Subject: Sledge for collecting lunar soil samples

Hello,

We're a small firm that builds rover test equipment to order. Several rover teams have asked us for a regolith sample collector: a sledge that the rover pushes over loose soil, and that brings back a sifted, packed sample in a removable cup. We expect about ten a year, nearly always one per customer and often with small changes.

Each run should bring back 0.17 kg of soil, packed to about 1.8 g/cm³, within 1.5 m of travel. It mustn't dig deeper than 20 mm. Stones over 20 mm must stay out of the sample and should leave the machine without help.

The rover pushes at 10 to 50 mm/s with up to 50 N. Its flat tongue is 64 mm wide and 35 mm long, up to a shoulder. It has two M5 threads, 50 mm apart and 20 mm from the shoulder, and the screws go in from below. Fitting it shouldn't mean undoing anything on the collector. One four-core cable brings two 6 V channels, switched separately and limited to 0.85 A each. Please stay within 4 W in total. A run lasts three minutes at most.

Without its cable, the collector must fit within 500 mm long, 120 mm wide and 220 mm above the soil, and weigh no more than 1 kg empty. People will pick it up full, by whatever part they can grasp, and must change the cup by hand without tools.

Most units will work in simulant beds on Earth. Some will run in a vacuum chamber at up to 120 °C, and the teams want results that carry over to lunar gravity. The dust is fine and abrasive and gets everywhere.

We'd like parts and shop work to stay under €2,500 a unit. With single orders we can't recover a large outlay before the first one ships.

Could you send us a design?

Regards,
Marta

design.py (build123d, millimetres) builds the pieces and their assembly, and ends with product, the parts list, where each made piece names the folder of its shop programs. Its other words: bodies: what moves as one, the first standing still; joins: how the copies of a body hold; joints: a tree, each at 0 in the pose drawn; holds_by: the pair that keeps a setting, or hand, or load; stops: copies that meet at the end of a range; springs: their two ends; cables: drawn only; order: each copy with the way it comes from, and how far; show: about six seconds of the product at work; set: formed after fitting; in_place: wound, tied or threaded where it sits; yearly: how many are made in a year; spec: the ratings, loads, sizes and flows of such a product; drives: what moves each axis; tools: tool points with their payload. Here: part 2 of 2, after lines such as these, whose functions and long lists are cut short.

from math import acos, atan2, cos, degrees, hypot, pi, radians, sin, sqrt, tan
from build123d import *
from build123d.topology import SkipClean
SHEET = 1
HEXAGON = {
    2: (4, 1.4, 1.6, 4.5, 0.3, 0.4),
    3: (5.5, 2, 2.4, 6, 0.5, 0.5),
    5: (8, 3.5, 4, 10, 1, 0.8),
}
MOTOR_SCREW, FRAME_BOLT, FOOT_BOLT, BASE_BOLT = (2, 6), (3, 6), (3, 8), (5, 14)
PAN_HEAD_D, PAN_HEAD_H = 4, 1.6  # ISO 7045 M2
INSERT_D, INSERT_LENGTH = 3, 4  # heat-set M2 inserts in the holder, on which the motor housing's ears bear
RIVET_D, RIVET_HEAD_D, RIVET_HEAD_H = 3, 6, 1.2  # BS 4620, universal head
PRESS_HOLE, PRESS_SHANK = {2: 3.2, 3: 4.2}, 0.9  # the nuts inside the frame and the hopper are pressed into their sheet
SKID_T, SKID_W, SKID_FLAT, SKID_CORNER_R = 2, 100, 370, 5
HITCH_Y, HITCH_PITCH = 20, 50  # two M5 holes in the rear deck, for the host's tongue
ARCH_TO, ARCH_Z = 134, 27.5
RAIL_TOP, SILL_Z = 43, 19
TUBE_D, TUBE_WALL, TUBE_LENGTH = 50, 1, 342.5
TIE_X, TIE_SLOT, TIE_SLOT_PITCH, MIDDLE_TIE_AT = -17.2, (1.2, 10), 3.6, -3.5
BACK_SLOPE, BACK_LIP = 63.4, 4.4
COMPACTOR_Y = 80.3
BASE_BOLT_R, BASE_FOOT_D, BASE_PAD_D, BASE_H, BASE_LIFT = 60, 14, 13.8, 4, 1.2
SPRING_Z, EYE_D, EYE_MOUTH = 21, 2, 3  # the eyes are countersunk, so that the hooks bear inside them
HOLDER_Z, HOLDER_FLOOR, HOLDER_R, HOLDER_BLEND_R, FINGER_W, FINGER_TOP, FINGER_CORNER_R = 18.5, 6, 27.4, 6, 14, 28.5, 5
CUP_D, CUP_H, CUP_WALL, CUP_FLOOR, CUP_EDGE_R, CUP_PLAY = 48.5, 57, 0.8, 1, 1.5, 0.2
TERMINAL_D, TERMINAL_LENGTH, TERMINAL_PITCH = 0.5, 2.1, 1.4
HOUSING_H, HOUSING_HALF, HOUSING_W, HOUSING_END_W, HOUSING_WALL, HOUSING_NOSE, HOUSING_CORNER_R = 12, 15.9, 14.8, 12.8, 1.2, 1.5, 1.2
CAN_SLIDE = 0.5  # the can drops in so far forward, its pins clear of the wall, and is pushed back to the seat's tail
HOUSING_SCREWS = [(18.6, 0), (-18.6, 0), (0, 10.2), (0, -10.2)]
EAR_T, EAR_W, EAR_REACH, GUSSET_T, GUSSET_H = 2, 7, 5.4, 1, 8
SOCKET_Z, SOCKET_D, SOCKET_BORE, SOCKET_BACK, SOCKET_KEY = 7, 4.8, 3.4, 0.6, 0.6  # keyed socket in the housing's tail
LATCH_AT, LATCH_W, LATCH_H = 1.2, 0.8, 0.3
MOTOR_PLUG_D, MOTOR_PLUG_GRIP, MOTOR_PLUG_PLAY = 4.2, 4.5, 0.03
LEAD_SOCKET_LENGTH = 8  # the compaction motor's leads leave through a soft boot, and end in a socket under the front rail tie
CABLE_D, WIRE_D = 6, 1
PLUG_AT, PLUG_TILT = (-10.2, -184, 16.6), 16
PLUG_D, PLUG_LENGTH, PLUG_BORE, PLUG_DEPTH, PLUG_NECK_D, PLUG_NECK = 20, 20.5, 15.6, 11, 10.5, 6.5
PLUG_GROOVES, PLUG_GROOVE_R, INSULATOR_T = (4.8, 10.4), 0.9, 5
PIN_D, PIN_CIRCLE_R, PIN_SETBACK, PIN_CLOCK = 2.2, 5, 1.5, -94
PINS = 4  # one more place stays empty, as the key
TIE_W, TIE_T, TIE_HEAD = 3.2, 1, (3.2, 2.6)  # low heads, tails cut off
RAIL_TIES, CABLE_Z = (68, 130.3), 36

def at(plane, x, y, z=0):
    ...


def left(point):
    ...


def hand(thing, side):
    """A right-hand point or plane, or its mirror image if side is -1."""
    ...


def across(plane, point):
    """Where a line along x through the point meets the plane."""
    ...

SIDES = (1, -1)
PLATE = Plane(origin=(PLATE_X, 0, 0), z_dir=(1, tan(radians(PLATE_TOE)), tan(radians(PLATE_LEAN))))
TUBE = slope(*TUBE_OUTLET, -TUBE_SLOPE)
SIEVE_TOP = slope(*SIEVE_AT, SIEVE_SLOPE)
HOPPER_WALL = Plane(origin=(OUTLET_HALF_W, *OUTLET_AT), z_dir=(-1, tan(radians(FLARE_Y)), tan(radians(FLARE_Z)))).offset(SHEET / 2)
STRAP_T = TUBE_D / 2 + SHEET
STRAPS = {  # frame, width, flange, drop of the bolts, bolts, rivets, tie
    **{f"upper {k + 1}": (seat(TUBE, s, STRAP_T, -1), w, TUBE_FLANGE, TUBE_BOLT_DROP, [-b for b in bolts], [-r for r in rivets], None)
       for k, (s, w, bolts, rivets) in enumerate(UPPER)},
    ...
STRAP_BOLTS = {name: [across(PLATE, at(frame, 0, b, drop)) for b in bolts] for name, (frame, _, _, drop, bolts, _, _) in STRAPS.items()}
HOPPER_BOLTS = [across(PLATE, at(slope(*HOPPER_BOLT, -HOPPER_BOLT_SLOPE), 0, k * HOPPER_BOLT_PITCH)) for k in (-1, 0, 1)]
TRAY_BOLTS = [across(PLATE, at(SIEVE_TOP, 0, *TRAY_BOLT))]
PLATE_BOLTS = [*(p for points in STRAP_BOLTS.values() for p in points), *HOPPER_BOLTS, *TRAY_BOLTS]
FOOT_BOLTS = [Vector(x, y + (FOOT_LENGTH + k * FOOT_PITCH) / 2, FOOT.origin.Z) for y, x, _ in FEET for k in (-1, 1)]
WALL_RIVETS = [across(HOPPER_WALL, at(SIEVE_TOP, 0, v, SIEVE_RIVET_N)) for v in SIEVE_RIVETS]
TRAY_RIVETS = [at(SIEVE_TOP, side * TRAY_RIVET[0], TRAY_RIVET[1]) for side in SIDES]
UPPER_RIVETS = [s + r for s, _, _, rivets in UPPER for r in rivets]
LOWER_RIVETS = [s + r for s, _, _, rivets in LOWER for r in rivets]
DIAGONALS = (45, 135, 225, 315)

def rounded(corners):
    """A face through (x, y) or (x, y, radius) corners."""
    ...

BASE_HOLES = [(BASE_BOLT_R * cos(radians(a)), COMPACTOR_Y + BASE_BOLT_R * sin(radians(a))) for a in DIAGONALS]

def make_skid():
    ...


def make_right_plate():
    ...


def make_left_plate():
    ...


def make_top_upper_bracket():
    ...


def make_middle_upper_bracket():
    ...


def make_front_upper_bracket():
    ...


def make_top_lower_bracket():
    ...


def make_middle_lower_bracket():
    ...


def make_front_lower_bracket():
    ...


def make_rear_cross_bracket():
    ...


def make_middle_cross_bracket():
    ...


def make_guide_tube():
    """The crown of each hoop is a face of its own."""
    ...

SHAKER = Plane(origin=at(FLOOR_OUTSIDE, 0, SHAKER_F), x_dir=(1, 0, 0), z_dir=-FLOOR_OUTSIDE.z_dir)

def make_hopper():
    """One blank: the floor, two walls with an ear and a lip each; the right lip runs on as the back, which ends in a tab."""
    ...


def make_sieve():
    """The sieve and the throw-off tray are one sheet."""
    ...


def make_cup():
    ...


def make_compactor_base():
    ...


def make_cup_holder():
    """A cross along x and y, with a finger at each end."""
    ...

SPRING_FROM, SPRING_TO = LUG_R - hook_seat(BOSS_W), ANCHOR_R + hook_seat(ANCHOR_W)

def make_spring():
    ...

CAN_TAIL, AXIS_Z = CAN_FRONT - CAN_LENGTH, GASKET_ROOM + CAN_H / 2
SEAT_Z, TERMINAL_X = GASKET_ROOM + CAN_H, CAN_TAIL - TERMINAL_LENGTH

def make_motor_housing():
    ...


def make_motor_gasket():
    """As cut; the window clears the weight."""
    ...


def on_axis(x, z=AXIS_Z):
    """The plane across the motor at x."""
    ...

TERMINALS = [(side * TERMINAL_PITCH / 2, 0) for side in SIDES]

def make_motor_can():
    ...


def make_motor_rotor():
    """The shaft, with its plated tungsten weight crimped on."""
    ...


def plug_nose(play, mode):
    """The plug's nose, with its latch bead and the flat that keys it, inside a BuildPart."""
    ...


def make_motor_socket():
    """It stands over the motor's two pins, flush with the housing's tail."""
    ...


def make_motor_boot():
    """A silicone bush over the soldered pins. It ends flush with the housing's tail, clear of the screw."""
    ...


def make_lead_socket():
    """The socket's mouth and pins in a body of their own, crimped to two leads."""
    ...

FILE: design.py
def make_motor_plug():
    with BuildPart() as plug:
        with BuildSketch(on_axis(-HOUSING_HALF, SOCKET_Z)):
            Circle(MOTOR_PLUG_D / 2)
        extrude(amount=-MOTOR_PLUG_GRIP)
        fillet(plug.edges().sort_by(Axis.X)[0], LATCH_H)
        plug_nose(MOTOR_PLUG_PLAY, Mode.ADD)
        for diameter, way in ((TERMINAL_D, 1), (WIRE_D, -1)):
            with BuildSketch(on_axis(TERMINAL_X, SOCKET_Z)):
                with Locations(TERMINALS):
                    Circle(diameter / 2)
            extrude(amount=way * HOUSING_HALF, mode=Mode.SUBTRACT)
    return plug.part


# ---- Bought fasteners

def hexagon(across_flats, z, height):
    """A chamfered hexagon, inside a BuildPart."""
    corner, land = across_flats / sqrt(3), across_flats * 0.08
    with BuildPart(mode=Mode.PRIVATE) as body:
        with BuildSketch(Plane.XY.offset(z)):
            RegularPolygon(across_flats / 2, 6, major_radius=False)
        extrude(amount=height)
        with BuildSketch(Plane.XZ):
            Polygon((0, z), (corner + land, z), (corner + land, z + height - land * 1.2), (across_flats / 2 - 0.05, z + height), (0, z + height), align=None)
        revolve(axis=Axis.Z, mode=Mode.INTERSECT)
    add(body.part)


def make_bolt(d, length):
    """Hexagon bolt with a captive washer, which bears on z = 0."""
    across_flats, head, _, washer_d, washer_t, pitch = HEXAGON[d]
    with BuildPart() as bolt:
        with Locations((0, 0, washer_t)):
            Cylinder(d / 2, length, align=(Align.CENTER, Align.CENTER, Align.MAX))
        chamfer(bolt.edges().sort_by(Axis.Z)[0], pitch / 2)
        Cylinder(washer_d / 2, washer_t, align=(Align.CENTER, Align.CENTER, Align.MIN))
        hexagon(across_flats, washer_t, head)
    return bolt.part


def make_nut(d, pressed=False):
    """Hexagon nut, whose washer or collar stands on z = 0; a press nut has a knurled shank below."""
    across_flats, _, height, washer_d, washer_t, _ = HEXAGON[d]
    with BuildPart() as nut:
        if pressed:
            Cylinder(PRESS_HOLE[d] / 2, PRESS_SHANK, align=(Align.CENTER, Align.CENTER, Align.MAX))
        Cylinder(washer_d / 2, washer_t, align=(Align.CENTER, Align.CENTER, Align.MIN))
        hexagon(across_flats, washer_t, height)
        Hole(d / 2)
    return nut.part


def make_insert():
    """Knurled heat-set insert, from z = 0 down."""
    with BuildPart() as insert:
        Cylinder(INSERT_D / 2, INSERT_LENGTH, align=(Align.CENTER, Align.CENTER, Align.MAX))
        Hole(MOTOR_SCREW[0] / 2)
    return insert.part


def make_motor_screw():
    """Pan head screw with a captive washer, which bears on z = 0."""
    d, length = MOTOR_SCREW
    washer_d, washer_t, pitch = HEXAGON[d][3:]
    with BuildPart() as screw:
        with Locations((0, 0, washer_t)):
            Cylinder(PAN_HEAD_D / 2, PAN_HEAD_H, align=(Align.CENTER, Align.CENTER, Align.MIN))
            fillet(screw.edges().sort_by(Axis.Z)[-1], PAN_HEAD_H / 2)
            Cylinder(d / 2, length, align=(Align.CENTER, Align.CENTER, Align.MAX))
        Cylinder(washer_d / 2, washer_t, align=(Align.CENTER, Align.CENTER, Align.MIN))
        with Locations((0, 0, washer_t + PAN_HEAD_H)), PolarLocations(0, 2, 0, 180):
            Box(PAN_HEAD_D / 2, pitch, PAN_HEAD_H, mode=Mode.SUBTRACT)
    return screw.part


def make_rivet(grip):
    """Universal-head rivet as set, from z = 0 to -grip."""
    with BuildPart() as rivet:
        with BuildSketch(Plane.XZ):
            with Locations((0, 0), (0, -grip)):
                Ellipse(RIVET_HEAD_D / 2, RIVET_HEAD_H)
            Rectangle(RIVET_HEAD_D, grip, align=(Align.CENTER, Align.MAX), mode=Mode.SUBTRACT)
            Rectangle(RIVET_D, grip, align=(Align.CENTER, Align.MAX))
            split(bisect_by=Plane.YZ)
        revolve(axis=Axis.Z)
    return rivet.part


TUBE_GRIP = SHEET + TUBE_WALL + 0.19  # the head's rim stands on the curve of the bore


# ---- Plug and ties

def make_plug_shell():
    """The mouth lies on z = 0, the cable leaves toward +z."""
    end, floor = PLUG_LENGTH + PLUG_NECK, PLUG_DEPTH + INSULATOR_T
    with BuildPart() as shell:
        with BuildSketch(Plane.XZ):
            add(rounded([
                (PLUG_BORE / 2, 0), (PLUG_D / 2, 0, 0.6), (PLUG_D / 2, PLUG_LENGTH, 2.5), (PLUG_NECK_D / 2, PLUG_LENGTH), (PLUG_NECK_D / 2, end, 0.8),
                (CABLE_D / 2, end), (CABLE_D / 2, floor), (PLUG_BORE / 2, floor),
            ]))
            with Locations([(PLUG_D / 2 + PLUG_GROOVE_R / 3, z) for z in PLUG_GROOVES]):
                Circle(PLUG_GROOVE_R, mode=Mode.SUBTRACT)
        revolve(axis=Axis.Z)
    return shell.part


PIN_PLACES = PolarLocations(PIN_CIRCLE_R, PINS + 1, PIN_CLOCK).locations[:PINS]


def make_plug_insulator():
    with BuildPart() as insulator:
        with BuildSketch(Plane.XY.offset(PLUG_DEPTH)):
            Circle(PLUG_BORE / 2)
            with Locations(PIN_PLACES):
                Circle(PIN_D / 2, mode=Mode.SUBTRACT)
        extrude(amount=INSULATOR_T)
    return insulator.part


def make_plug_pin():
    with BuildPart() as pin:
        with BuildSketch(Plane.XY.offset(PIN_SETBACK)):
            Circle(PIN_D / 2)
        extrude(amount=PLUG_DEPTH + INSULATOR_T - PIN_SETBACK)
        fillet(pin.edges().sort_by(Axis.Z)[0], PIN_D / 4)
    return pin.part


def tie(corners, head_at):
    """A closed tie round the corners, in the XY plane, with its head centred on the point head_at."""
    with BuildPart() as band:
        with BuildSketch():
            add(rounded(corners))
            offset(amount=TIE_T)
            with Locations(head_at):
                RectangleRounded(*TIE_HEAD, TIE_T / 2)
            add(rounded(corners), mode=Mode.SUBTRACT)
        extrude(amount=TIE_W / 2, both=True)
    return band.part


RAIL_H, RAIL_FACE, TIE_RISE = RAIL_TOP - ARCH_Z, SHEET / 2 + 0.02, CABLE_Z - (RAIL_TOP + ARCH_Z) / 2
PAIR_ROOM = 1.4 * WIRE_D


def round_rail(inner):
    """A tie round the rail, the cable outside it (+x), and these corners inside it."""
    top, out = RAIL_H / 2 + 0.06, RAIL_FACE + CABLE_D + 1.1
    return tie([(-RAIL_FACE, -top), (RAIL_FACE, -top), (out, TIE_RISE - CABLE_D / 4, CABLE_D / 2), (out, TIE_RISE + CABLE_D / 4, CABLE_D / 2),
                (RAIL_FACE, top), (-RAIL_FACE, top), *inner], (0, -top - TIE_HEAD[1] / 2))


def make_rail_tie():
    return round_rail([])


def make_socket_tie():
    """The front rail tie also straps the lead socket to the rail."""
    return round_rail([(-RAIL_FACE - SOCKET_D, TIE_RISE + side * SOCKET_D / 3, SOCKET_D / 2) for side in SIDES])


def make_lead_tie():
    """Round the bar between two slots (y = 0 to -SHEET) and a pair of leads."""
    half = (TIE_SLOT_PITCH - TIE_SLOT[0]) / 2
    return tie([(-half, -SHEET), (half, -SHEET), (half, PAIR_ROOM, WIRE_D / 2), (-half, PAIR_ROOM, WIRE_D / 2)], (0, PAIR_ROOM + TIE_HEAD[1] / 4))


# ---- Places

def facing(point, normal):
    return Plane(origin=point, z_dir=normal).location


def stance():
    """Nose up on a hard floor: the tube's lip and the heads of the two rear base bolts touch it."""
    across_flats, head, _, _, washer_t, _ = HEXAGON[BASE_BOLT[0]]
    heel = Vector(0, min(y for _, y in BASE_HOLES) - across_flats / 2, -washer_t - head)
    return Pos(0, heel.Y, 0) * Rot(degrees(atan2(heel.Z - LIP.Z, LIP.Y - heel.Y)), 0, 0) * Pos(-heel)


LIP = at(TUBE, 0, TUBE_LENGTH, -TUBE_D / 2)
STANCE = stance()  # it is level only with its lip in the soil
COMPACTOR = Pos(0, COMPACTOR_Y, 0)
HOLDER = COMPACTOR * Pos(0, 0, HOLDER_Z) * Rot(0, 0, -45)
PACKER = Plane(HOLDER * Rot(180, 0, 0))
PLUG = Plane(origin=PLUG_AT, x_dir=(-1, 0, 0), z_dir=(0, cos(radians(PLUG_TILT)), -sin(radians(PLUG_TILT))))
RAIL_TIE_PLACES = [Plane(origin=left(across(PLATE, (0, y, (RAIL_TOP + ARCH_Z) / 2))), x_dir=left(PLATE.z_dir), z_dir=left(PLATE.z_dir).cross(Vector(0, 0, 1))) for y in RAIL_TIES]
COUPLING = Plane(RAIL_TIE_PLACES[1].location * Pos(-RAIL_FACE - SOCKET_D / 2, TIE_RISE) * Rot(0, 90, 0) * Pos(HOUSING_HALF - LEAD_SOCKET_LENGTH / 2, 0, -SOCKET_Z))
LEAD_TIE_PLACES = [
    Plane(origin=at(STRAPS["middle"][0], TIE_X, STRAPS["middle"][6], SHEET), x_dir=(-1, 0, 0), z_dir=STRAPS["middle"][0].y_dir),
    Plane(origin=at(STRAPS["lower 1"][0], TIE_X, STRAPS["lower 1"][6]), x_dir=(1, 0, 0), z_dir=STRAPS["lower 1"][0].y_dir),
]

if __name__ == "__main__":
    frame_bolt, foot_bolt, base_bolt = make_bolt(*FRAME_BOLT), make_bolt(*FOOT_BOLT), make_bolt(*BASE_BOLT)
    frame_nut, foot_nut, base_nut = make_nut(3, pressed=True), make_nut(3), make_nut(5)
    tube_rivet, sheet_rivet = make_rivet(TUBE_GRIP), make_rivet(2 * SHEET)
    housing, can, rotor, screw, motor_nut = make_motor_housing(), make_motor_can(), make_motor_rotor(), make_motor_screw(), make_nut(2, pressed=True)
    gasket, insert, motor_plug = make_motor_gasket(), make_insert(), make_motor_plug()
    spring, pin, lead_tie = make_spring(), make_plug_pin(), make_lead_tie()
    plate_bolts = [(hand(p, side), hand(PLATE.z_dir, side)) for side in SIDES for p in PLATE_BOLTS]
    foot_bolts = [hand(p, side) for side in SIDES for p in FOOT_BOLTS]
    wall_rivets = [(hand(p, side), hand(-HOPPER_WALL.z_dir, side)) for side in SIDES for p in WALL_RIVETS]
    assembly = Compound(children=[
        STANCE * make_skid(),  # Skid-1
        STANCE * make_right_plate(),  # Right plate-1
        STANCE * make_left_plate(),  # Left plate-1
        STANCE * TUBE.location * make_guide_tube(),  # Guide tube-1
        STANCE * STRAPS["upper 1"][0].location * make_top_upper_bracket(),  # Top upper bracket-1
        STANCE * STRAPS["upper 2"][0].location * make_middle_upper_bracket(),  # Middle upper bracket-1
        STANCE * STRAPS["upper 3"][0].location * make_front_upper_bracket(),  # Front upper bracket-1
        STANCE * STRAPS["lower 1"][0].location * make_top_lower_bracket(),  # Top lower bracket-1
        STANCE * STRAPS["lower 2"][0].location * make_middle_lower_bracket(),  # Middle lower bracket-1
        STANCE * STRAPS["lower 3"][0].location * make_front_lower_bracket(),  # Front lower bracket-1
        STANCE * STRAPS["rear"][0].location * make_rear_cross_bracket(),  # Rear cross bracket-1
        STANCE * STRAPS["middle"][0].location * make_middle_cross_bracket(),  # Middle cross bracket-1
        STANCE * make_hopper(),  # Hopper-1
        STANCE * SIEVE_TOP.location * make_sieve(),  # Sieve-1
        STANCE * COMPACTOR * Pos(0, 0, SKID_T) * make_compactor_base(),  # Compactor base-1
        STANCE * HOLDER * make_cup_holder(),  # Cup holder-1
        STANCE * HOLDER * Pos(0, 0, HOLDER_FLOOR) * make_cup(),  # Cup-1
        *[STANCE * COMPACTOR * Rot(0, 0, a) * Plane.YZ.location * Pos(0, SPRING_Z, SPRING_FROM) * spring for a in DIAGONALS],  # Spring
        *[STANCE * mount.location * housing for mount in (SHAKER, PACKER)],  # Motor housing
        *[STANCE * mount.location * gasket for mount in (SHAKER, PACKER)],  # Motor gasket
        *[STANCE * mount.location * can for mount in (SHAKER, PACKER)],  # Motor can
        *[STANCE * mount.location * rotor for mount in (SHAKER, PACKER)],  # Motor rotor
        *[STANCE * mount.location * Pos(*p, EAR_T) * screw for mount in (SHAKER, PACKER) for p in HOUSING_SCREWS],  # Motor screw
        *[STANCE * SHAKER.location * Pos(*p, -SHEET) * Rot(180, 0, 0) * motor_nut for p in HOUSING_SCREWS],  # Motor nut
        *[STANCE * PACKER.location * Pos(*p) * insert for p in HOUSING_SCREWS],  # Motor insert
        STANCE * SHAKER.location * make_motor_socket(),  # Motor socket-1
        STANCE * PACKER.location * make_motor_boot(),  # Motor boot-1
        STANCE * COUPLING.location * make_lead_socket(),  # Lead socket-1
        *[STANCE * mount.location * motor_plug for mount in (SHAKER, COUPLING)],  # Motor plug
        *[STANCE * facing(p + n * (SHEET / 2), n) * frame_bolt for p, n in plate_bolts],  # Frame bolt
        *[STANCE * facing(p - n * (1.5 * SHEET), -n) * frame_nut for p, n in plate_bolts],  # Frame nut
        *[STANCE * Pos(p.X, p.Y, 0) * Rot(180, 0, 0) * foot_bolt for p in foot_bolts],  # Foot bolt
        *[STANCE * Pos(p.X, p.Y, SKID_T + SHEET) * foot_nut for p in foot_bolts],  # M3 nut
        *[STANCE * Pos(*p, 0) * Rot(180, 0, 0) * base_bolt for p in BASE_HOLES],  # Base bolt
        *[STANCE * Pos(*p, SKID_T + BASE_H) * base_nut for p in BASE_HOLES],  # M5 nut
        *[STANCE * facing(at(TUBE, 0, s, way * STRAP_T), TUBE.z_dir * way) * tube_rivet for rivets, way in ((UPPER_RIVETS, 1), (LOWER_RIVETS, -1)) for s in rivets],  # Tube rivet
        *[STANCE * facing(p + n * (SHEET / 2), n) * sheet_rivet for p, n in wall_rivets],  # Sheet rivet
        *[STANCE * facing(p, SIEVE_TOP.z_dir) * sheet_rivet for p in TRAY_RIVETS],  # Sheet rivet
        STANCE * PLUG.location * make_plug_shell(),  # Plug shell-1
        STANCE * PLUG.location * make_plug_insulator(),  # Plug insulator-1
        *[STANCE * PLUG.location * place * pin for place in PIN_PLACES],  # Plug pin
        STANCE * RAIL_TIE_PLACES[0].location * make_rail_tie(),  # Rail tie-1
        STANCE * RAIL_TIE_PLACES[1].location * make_socket_tie(),  # Socket tie-1
        *[STANCE * place.location * lead_tie for place in LEAD_TIE_PLACES],  # Lead tie
    ])


# ---- Points and ways of the sledge as it stands

def stood(point):
    return list(at(Plane(STANCE), *point))


def turned(way):
    return list(at(Plane(STANCE), *way) - STANCE.position)


# ---- Harness

def run(d, finish, points, start=None, end=None):
    """A cable through points on the frame, or (body, point); it heads from each point's neighbour to the next."""
    bodies = [p[0] if isinstance(p[0], str) else "frame" for p in points]
    places = [Vector(p[1] if isinstance(p[0], str) else p) for p in points]
    steps = [(b - a).normalized() for a, b in zip(places, places[1:])]
    ways = [start or steps[0], *(a + b for a, b in zip(steps, steps[1:])), end or steps[-1]]
    return {"d": d, "finish": finish, "through": [[body, stood(p), turned(Vector(way).normalized())] for body, p, way in zip(bodies, places, ways)]}


def on_frame(plane, *places):
    return [tuple(at(plane, *p)) for p in places]


SHEATH_END = Plane(origin=(-29.5, 184, 21), x_dir=(-0.6, 0.8, 0), z_dir=(0.8, 0.6, -0.15))
PLUG_TAIL, SOCKET_TAIL = -HOUSING_HALF - MOTOR_PLUG_GRIP, LEAD_SOCKET_LENGTH - HOUSING_HALF
CABLE = run(CABLE_D, "#e8762c rubber", [
    *on_frame(PLUG, (0, 0, PLUG_DEPTH + INSULATOR_T), (0, 0, PLUG_LENGTH + PLUG_NECK)), (-7.5, -138, 4.8), (-3.8, -117, 3.4), (-8, -95, 3), (-24, -68, 7),
    (-39.8, -34, 19), (-45, 1, 26.5), (-44.6, 38, 32.5), *(p for place in RAIL_TIE_PLACES for p in on_frame(place, ((SHEET + CABLE_D) / 2 + 0.3, TIE_RISE))),
    (-43.5, 159, 28.5), (-39, 174, 24), tuple(SHEATH_END.origin),
], end=SHEATH_END.z_dir)


def sieve_lead(k, finish):
    gap, lift = k * (WIRE_D + 0.1) / 2, PAIR_ROOM / 2
    return run(WIRE_D, finish, [
        *on_frame(SHEATH_END, (1.2 * k, 1.1)), (-22.5 - k, 186 + k, 24), (-18.5 + k, 179 + k, 30 + k), (-18 + k, 168, 35.5 + k), (-18 + k, 162.5 - k, 47),
        *on_frame(LEAD_TIE_PLACES[0], (-gap, lift + 0.6, 10), (-gap, lift, 0), (-gap + 1, lift + 0.8, -17)), (-24 + k, 185 + k, 93), (-25 + k, 179, 110), (-20.5 + k, 159, 120.5),
        *on_frame(LEAD_TIE_PLACES[1], (gap, lift + 0.3, 7), (gap, lift, 0), (gap - 1, lift + 0.8, -8)), (-23 + k, 129.5, 131 - k),
        *on_frame(SHAKER, *((x, -k * TERMINAL_PITCH / 2 - rise, SOCKET_Z) for x, rise in ((-27.5 + 0.7 * k, 5), (PLUG_TAIL - 2.5, 0.3), (PLUG_TAIL, 0), (TERMINAL_X, 0)))),
    ], start=SHEATH_END.z_dir)


def packer_lead(k, finish):
    return run(WIRE_D, finish, [
        *on_frame(SHEATH_END, (1.2 * k, -1.1)), (-21.5 + 0.3 * k, 185.5 + k, 19 + 0.5 * k), (-18 + k, 179, 20 + 1.2 * k), (-22 + k, 170, 23 + 1.5 * k), (-32, 155, 31.5 + 1.5 * k),
        *on_frame(COUPLING, *((x, k * TERMINAL_PITCH / 2, SOCKET_Z) for x in (PLUG_TAIL - 4, PLUG_TAIL, TERMINAL_X))),
    ], start=SHEATH_END.z_dir)


def pigtail(k, finish):
    """From the lead socket down in a slack loop, over the base's wall and through the gap in its rib to the compaction motor."""
    gap = k * TERMINAL_PITCH / 2
    return run(WIRE_D, finish, [
        *on_frame(COUPLING, (CAN_TAIL, gap, SOCKET_Z), (SOCKET_TAIL, gap, SOCKET_Z), (SOCKET_TAIL + 3.5, gap, SOCKET_Z - 0.7)),
        (-32.5, 119 - gap, 34.3 + gap), (-28 + k, 118.5 - gap, 29 + gap), (-25.5 + k, 118.5 - gap, 19.5),
        *(("holder", at(PACKER, x, y - gap, z)) for x, y, z in (
            (-29, -6.5, SOCKET_Z - 1.8), (-24, -2.4, SOCKET_Z - 1.3), (-20, -0.5, SOCKET_Z - 0.5), (-HOUSING_HALF, 0, SOCKET_Z), (TERMINAL_X, 0, SOCKET_Z))),
    ])


# ---- The product

def copies(name, first, last):
    return [f"{name}-{k}" for k in range(first, last + 1)]


def made(folder, material, finish):
    return {"folder": folder, "material": material, "finish": finish}


def bolt_piece(d, length, kind="hexagon bolt"):
    washer_t, pitch = HEXAGON[d][4:]
    return {"bought": f"{kind} M{d}x{length} A2 with captive washer and locking patch", "material": "stainless steel 304", "finish": TAN_METAL,
            "threads": [{"male": True, "d": d, "pitch": pitch, "from": [0, 0, 0], "to": [0, 0, washer_t - length]}]}


def nut_piece(d, pressed=False):
    _, _, height, _, washer_t, pitch = HEXAGON[d]
    name = f"hexagon self-clinching nut M{d} with knurled shank, stainless" if pressed else f"hexagon nut M{d} A2 with captive washer"
    return {"bought": name, "material": "stainless steel 304", "finish": TAN_METAL,
            "threads": [{"male": False, "d": d, "pitch": pitch, "from": [0, 0, -PRESS_SHANK * pressed], "to": [0, 0, washer_t + height]}]}


def put(names, way, travel):
    return {"put": names, "from": turned(Vector(way).normalized()), "travel": travel}


def fasteners(name, side, *carriers):
    """The bolts or nuts that hold these pieces to one plate."""
    return [f"{name}-{k + 1 + (side < 0) * len(PLATE_BOLTS)}" for k, carrier in enumerate(NUT_CARRIERS) if carrier in carriers]


def with_nuts(carrier):
    """A bracket, the hopper or the sieve, with its nuts pressed in."""
    return {"group": carrier, "steps": [{"put": [f"{carrier}-1"]}, *(put(fasteners("Frame nut", side, carrier), -hand(PLATE.z_dir, side), 5) for side in SIDES)]}


def bolt_plate(side, *carriers):
    return put(fasteners("Frame bolt", side, *carriers), hand(PLATE.z_dir, side), 10)


def motor_unit(k, mount, tail):
    """The motor is pushed home and bonded in its housing, the socket or the boot is potted over its pins, and the gasket is stuck on."""
    return {"group": f"motor {k}", "steps": [
        {"put": [f"Motor housing-{k}"]},
        {"put": [f"Motor can-{k}", f"Motor rotor-{k}"], "path": [turned(mount.x_dir * CAN_SLIDE), turned(-mount.z_dir * 15)]},
        put([tail], -mount.x_dir, 12),
        put([f"Motor gasket-{k}"], -mount.z_dir, 5),
    ]}


SHEET_ALLOY, BAR_ALLOY, HOLDER_PLASTIC = "aluminium 5052-H32", "aluminium 6061-T6", "PPSU"
TAN_METAL, TAN_ANODISED, BRACKET_FINISH = "#c2ab88 metal", "#b5a283 anodised aluminium", "#ecebd8 anodised aluminium"
MOTOR_RPM, MOTOR_RATED, MOTOR_PEAK = 12000, 0.001, 0.003
MOTOR = f"vacuum-rated vibration motor N30 6 V 2 W {MOTOR_RPM} rpm, dry-lubricated, with tungsten weight 4.1 g mm, varistor and PTC"
CONNECTOR = "circular cable plug, 4 pins, 30 V 5 A"
DRAUGHT = 50
FLOAT, LIFT, SHAKE = HOLDER_Z - HOUSING_H - SKID_T, 9, 1
BRACKETS = [f"{place} {row} bracket" for row in ("upper", "lower") for place in ("Top", "Middle", "Front")] + ["Rear cross bracket", "Middle cross bracket"]

NUT_CARRIERS = [name for name, points in zip((*BRACKETS, "Hopper", "Sieve"), (*STRAP_BOLTS.values(), HOPPER_BOLTS, TRAY_BOLTS)) for _ in points]
UP, DOWN = (0, 0, 1), (0, 0, -1)
CUP_WAY = [(0, 0, FINGER_TOP - HOLDER_FLOOR + 0.5), (0, 34, 0), (80, 0, 0)]  # out of the fingers, forward, and through the right plate's window
SOCKET_WAY = [(4, 0, 0), (0, -3, -15), (-30, 0, 0)]  # off the rail, and out through the left plate's arch, where it lies on its pigtail
PLUG_WAY = [-COUPLING.x_dir * 6, (8, 25, -12), (-30, 0, 0)]  # out of the socket, forward, and through the left plate's cable window

product = {
    "name": "Lunar regolith sample collector",
    "yearly": 10,
    "pieces": {
        "Skid": made("skid", SHEET_ALLOY, "#8a6a55 anodised aluminium"),
        "Right plate": made("right_plate", SHEET_ALLOY, "#c9ccd2 anodised aluminium"),
        "Left plate": made("left_plate", SHEET_ALLOY, "#c9ccd2 anodised aluminium"),
        "Guide tube": made("guide_tube", BAR_ALLOY, "#5c8062 anodised aluminium"),
        **{name: made(name.lower().replace(" ", "_"), SHEET_ALLOY, BRACKET_FINISH) for name in BRACKETS},
        "Hopper": made("hopper", SHEET_ALLOY, "#d2343a anodised aluminium"),
        "Sieve": made("sieve", SHEET_ALLOY, "#2a6cb8 anodised aluminium"),
        "Cup": made("cup", BAR_ALLOY, "#d6bb28 anodised aluminium"),
        "Compactor base": made("compactor_base", BAR_ALLOY, TAN_ANODISED),
        "Cup holder": made("cup_holder", HOLDER_PLASTIC, "#b5a283 plastic"),  # springy, and bears 180 C
        "Motor housing": made("motor_housing", BAR_ALLOY, TAN_ANODISED),
        "Spring": made("spring", "stainless steel 304", "stainless steel"),
        "Motor gasket": made("motor_gasket", "foam", "dark grey rubber"),  # self-adhesive silicone sponge
        "Motor can": {"bought": MOTOR, "material": "steel", "finish": "zinc steel", "grams": 7},
        "Motor rotor": {"bought": MOTOR, "material": "tungsten", "finish": "brass", "grams": 3.1},
        "Motor socket": {"bought": "micro circular socket, 2 poles, keyed, 30 V 3 A", "material": "PPS-GF40", "finish": "grey plastic"},
        "Lead socket": {"bought": "micro circular cable socket, 2 poles, keyed, 30 V 3 A", "material": "PPS-GF40", "finish": "grey plastic"},
        "Motor boot": {"bought": "silicone cable bush 4.8 mm for two 1 mm cores", "material": "silicone", "finish": "dark grey rubber"},
        "Motor plug": {"bought": "micro circular plug, 2 poles, keyed and latching, 30 V 3 A", "material": "PPS-GF40", "finish": "grey plastic"},
        "Motor screw": bolt_piece(*MOTOR_SCREW, "pan head screw"),
        "Motor nut": nut_piece(2, pressed=True),
        "Motor insert": {"bought": f"INSERT M{MOTOR_SCREW[0]}x{INSERT_LENGTH}"},
        "Frame nut": nut_piece(3, pressed=True),
        "Frame bolt": bolt_piece(*FRAME_BOLT),
        "Foot bolt": bolt_piece(*FOOT_BOLT),
        "Base bolt": bolt_piece(*BASE_BOLT),
        "M3 nut": nut_piece(3),
        "M5 nut": nut_piece(5),
        "Tube rivet": {"bought": "universal head rivet BS 4620 3x6", "material": "aluminium 5052-H32", "finish": TAN_METAL, "set": True},
        "Sheet rivet": {"bought": "universal head rivet BS 4620 3x6", "material": "aluminium 5052-H32", "finish": TAN_METAL, "set": True},
        "Plug shell": {"bought": CONNECTOR, "material": "aluminium", "finish": "#cbc88c anodised aluminium", "grams": 10},
        "Plug insulator": {"bought": CONNECTOR, "material": "PTFE", "finish": "grey plastic", "grams": 2},
        "Plug pin": {"bought": CONNECTOR, "material": "brass", "finish": "gold", "grams": 0.5},
        **{name: {"bought": "cable tie ETFE 3.2 x 120", "material": "PTFE", "finish": "black plastic"} for name in ("Rail tie", "Socket tie", "Lead tie")},  # ETFE
    },
    "bodies": {
        "frame": ["Skid-1"],
        "sieve rotor": ["Motor rotor-1"],
        "holder": ["Cup holder-1", "Cup-1", *(f"Motor {name}-2" for name in ("housing", "gasket", "can")), "Motor boot-1", *copies("Motor screw", 5, 8), *copies("Motor insert", 1, 4)],
        "compaction rotor": ["Motor rotor-2"],
    },
    "joins": [
        # The fingers give 28 and 38 N/mm and press with 5 and 7 N. The cup goes in with 19 N, stays up to 12 N (6 at 127 C) and pulls out with 18, or 52 in dust.
        ["Cup-1", "Cup holder-1", "snap"],
        *([insert, "Cup holder-1", "press"] for insert in copies("Motor insert", 1, 4)),
        *([nut, f"{carrier}-1", "press"] for carrier in (*BRACKETS, "Hopper", "Sieve") for side in SIDES for nut in fasteners("Frame nut", side, carrier)),
        *([nut, "Hopper-1", "press"] for nut in copies("Motor nut", 1, 4)),
        *([f"Motor {name}-{k}", f"Motor housing-{k}", "glue"] for name in ("can", "gasket") for k in (1, 2)),  # can: heat-conducting epoxy
        ["Motor socket-1", "Motor housing-1", "glue"],
        ["Motor boot-1", "Motor housing-2", "glue"],  # neutral-curing (alkoxy) silicone adhesive
        ["Motor plug-1", "Motor socket-1", "snap"],
        ["Motor plug-2", "Lead socket-1", "snap"],
        ["Rail tie-1", "Left plate-1", "tie"],
        *(["Socket tie-1", name, "tie"] for name in ("Left plate-1", "Lead socket-1")),
        ["Lead tie-1", "Middle cross bracket-1", "tie"],
        ["Lead tie-2", "Top lower bracket-1", "tie"],
    ],
    # Hitch: the host's tongue, 64 wide and 35 long, slides over the rear deck between the two rear feet until its shoulder meets the skid's rear
    # edge, and two M5 screws go into it from under the sole; 50 N of draught pitches it with 1 N m, 33 N a screw. The tongue must
    # hang on isolators under 40 Hz, so that the host's mass doesn't still the sieve. Tongue and isolators are the host's
    # Each weight gives 6.5 N: 2.9 g on the full cup, and 0.8 g on the empty sledge or 0.45 g with its tube full, 2.7 times the Moon's gravity.
    # That sifts soil and slides stones down the tray; a round one of 20 mm or more rolls on over the 3 mm holes, but one of 3 to 14 mm can block a hole.
    # The holder has no guide. Its springs, 18.4 N each, hold it with 3.4 N/mm upright, 22 N/mm sideways and 2.7 N m/rad against tipping, its
    # softest way. They bear 48 N each, which is 90 N upward or 20 N sideways on the cup's rim, and alone end its way up: pulling the cup out
    # lifts it 4.3 mm, or 8.6 in dust. "float" is the upright motion only
    "joints": [
        {"name": "sieve motor", "type": "hinge", "on": "frame", "moves": "sieve rotor", "at": stood(at(SHAKER, 0, 0, AXIS_Z)), "axis": turned(-SHAKER.x_dir)},
        {"name": "float", "type": "slide", "on": "frame", "moves": "holder", "at": stood((0, COMPACTOR_Y, SPRING_Z)), "axis": turned(UP), "range": [-FLOAT, LIFT], "holds_by": "load"},
        {"name": "compaction motor", "type": "hinge", "on": "holder", "moves": "compaction rotor", "at": stood(at(PACKER, 0, 0, AXIS_Z)), "axis": turned(PACKER.x_dir)},
    ],
    "stops": [{"joint": "float", "at": -FLOAT, "between": ["Motor housing-2", "Skid-1"]}],
    "drives": [
        {"joint": joint, "by": [f"Motor can-{k}", f"Motor rotor-{k}"], "rated": MOTOR_RATED, "peak": MOTOR_PEAK, "speed": MOTOR_RPM * 6}
        for k, joint in ((1, "sieve motor"), (2, "compaction motor"))
    ],
    "tools": [{"on": "Cup-1", "at": stood((0, COMPACTOR_Y, HOLDER_Z + HOLDER_FLOOR + CUP_H / 2)), "payload_kg": 0.17}],
    "springs": [
        {"copy": f"Spring-{k + 1}", **{end: [body, stood((r * cos(radians(a)), COMPACTOR_Y + r * sin(radians(a)), SPRING_Z))] for end, body, r in (("from", "holder", SPRING_FROM), ("to", "frame", SPRING_TO))}}
        for k, a in enumerate(DIAGONALS)
    ],
    # Supply: two 6 V PWM channels of the host, 0.33 A each at rated torque, limited to 0.85 A; cutting them is the stop.
    # A run lasts three minutes at most. Its 360 J warm the sieve motor by 20 K at most, and the compaction motor and its housing, on the
    # plastic holder, by 37 K; the PTC in the end cap cuts a jammed one off.
    # Channel 1: pins 1 and 2, teal and dark yellow cores (26 AWG PTFE), Motor plug-1, sieve motor.
    # Channel 2: pins 3 and 4, pink and pale green cores (26 AWG PTFE), Motor plug-2, Lead socket-1, pigtail, compaction motor.
    # There is no board, brake, encoder or sensor on the collector.
    "cables": [CABLE, sieve_lead(1, "#129c94 plastic"), sieve_lead(-1, "#8f8a14 plastic"),
               *(lead(k, finish) for lead in (packer_lead, pigtail) for k, finish in ((1, "#9fe8c0 plastic"), (-1, "#d4148c plastic")))],
    # Torques: M2 0.25 N m, M3 1 N m, M5 4 N m, all metal on metal.
    "order": [
        motor_unit(1, SHAKER, "Motor socket-1"),
        motor_unit(2, PACKER, "Motor boot-1"),
        *(with_nuts(carrier) for carrier in (*BRACKETS, "Hopper", "Sieve")),
        {"group": "holder", "steps": [
            {"put": ["Cup holder-1"]},
            put(copies("Motor insert", 1, 4), DOWN, 6),
            put(["@motor 2"], DOWN, 10),
            put(copies("Motor screw", 5, 8), DOWN, 15),
        ]},
        {"group": "chute", "steps": [
            {"put": ["@Hopper"]},
            put(copies("Motor nut", 1, 4), -SHAKER.z_dir, 6),
            put(["@motor 1"], SHAKER.z_dir, 10),
            put(copies("Motor screw", 1, 4), SHAKER.z_dir, 15),
            put(["@Sieve"], (0, cos(radians(BACK_SLOPE)), sin(radians(BACK_SLOPE))), 70),
            put(copies("Sheet rivet", 1, 3), -HOPPER_WALL.z_dir, 8),
            put(copies("Sheet rivet", 4, 6), left(-HOPPER_WALL.z_dir), 8),
            put(copies("Sheet rivet", 7, 8), SIEVE_TOP.z_dir, 8),
        ]},
        # The tube's rivets go in from the bore, where a mandrel backs their heads; a straight press upsets their tails outside.
        {"group": "frame", "steps": [
            {"put": ["Guide tube-1"]},
            *(put([f"@{name}"], -TUBE.z_dir, 20) for name in BRACKETS[3:6]),
            put(copies("Tube rivet", 5, 7), TUBE.z_dir, 8),
            *(put([f"@{name}"], TUBE.z_dir, 20) for name in BRACKETS[:3]),
            put(copies("Tube rivet", 1, 4), -TUBE.z_dir, 8),
            put(["Left plate-1"], left(PLATE.z_dir), 20),
            bolt_plate(-1, *BRACKETS[:6]),
            *(step for name in BRACKETS[6:] for step in (put([f"@{name}"], (1, 0, 0), 90), bolt_plate(-1, name))),
            put(["@chute"], -TUBE.y_dir + Vector(0.012, 0, 0), 100),
            bolt_plate(-1, "Hopper", "Sieve"),
            put(["Right plate-1"], PLATE.z_dir, 20),
            bolt_plate(1, *NUT_CARRIERS),
        ]},
        {"put": ["Skid-1"]},
        put(["Compactor base-1"], UP, 10),
        put(copies("Base bolt", 1, 4), DOWN, 20),
        put(copies("M5 nut", 1, 4), UP, 10),
        put(["@holder"], UP, 20),
        put(copies("Spring", 1, 4), UP, 10),
        put(["@frame"], UP, 90),
        put(copies("Foot bolt", 1, 12), DOWN, 12),
        *({"put": nuts, "path": [turned((0, 0, 6)), turned(way)]} for nuts, way in (
            ([*copies("M3 nut", 1, 2), *copies("M3 nut", 7, 8)], (0, -35, 0)), (copies("M3 nut", 3, 6), (20, 0, 0)), (copies("M3 nut", 9, 12), (-20, 0, 0)),
        )),
        # The harness comes finished and tested; its two small plugs pass through the left plate's window.
        put(["Plug shell-1", "Plug insulator-1", *copies("Plug pin", 1, PINS)], UP, 25),
        put(["Motor plug-1"], -SHAKER.x_dir, 6),
        # The pigtail's socket is tied to the rail and plugged there, in the open bay ahead of the cup.
        {"put": ["Lead socket-1"], "path": [turned(move) for move in SOCKET_WAY]},
        {"put": ["Rail tie-1", "Socket tie-1", *copies("Lead tie", 1, 2)], "in_place": "tied"},
        {"put": ["Motor plug-2"], "path": [turned(move) for move in PLUG_WAY]},
        {"put": ["Cup-1"], "path": [turned(move) for move in CUP_WAY]},
    ],
    "show": [
        {"move": {"sieve motor": 1440}, "seconds": 2, "steady": True},
        *({"move": {"sieve motor": 1440 + 180 * k, "compaction motor": 180 * k, "float": SHAKE * (-1) ** k}, "seconds": 0.25, "steady": True} for k in range(1, 16)),
        {"move": {"sieve motor": 4320, "compaction motor": 2880, "float": 0}, "seconds": 0.25, "steady": True},
    ],
    "spec": {
        "grams": 750,
        "volts": 6,
        "watts": 4,
        "mates": [["Skid-1", f"holes {HITCH_PITCH}"]],
        "loads": [{"on": "Guide tube-1", "newtons": DRAUGHT, "way": turned((0, -1, 0)), "at": stood(LIP)}],
    },
}
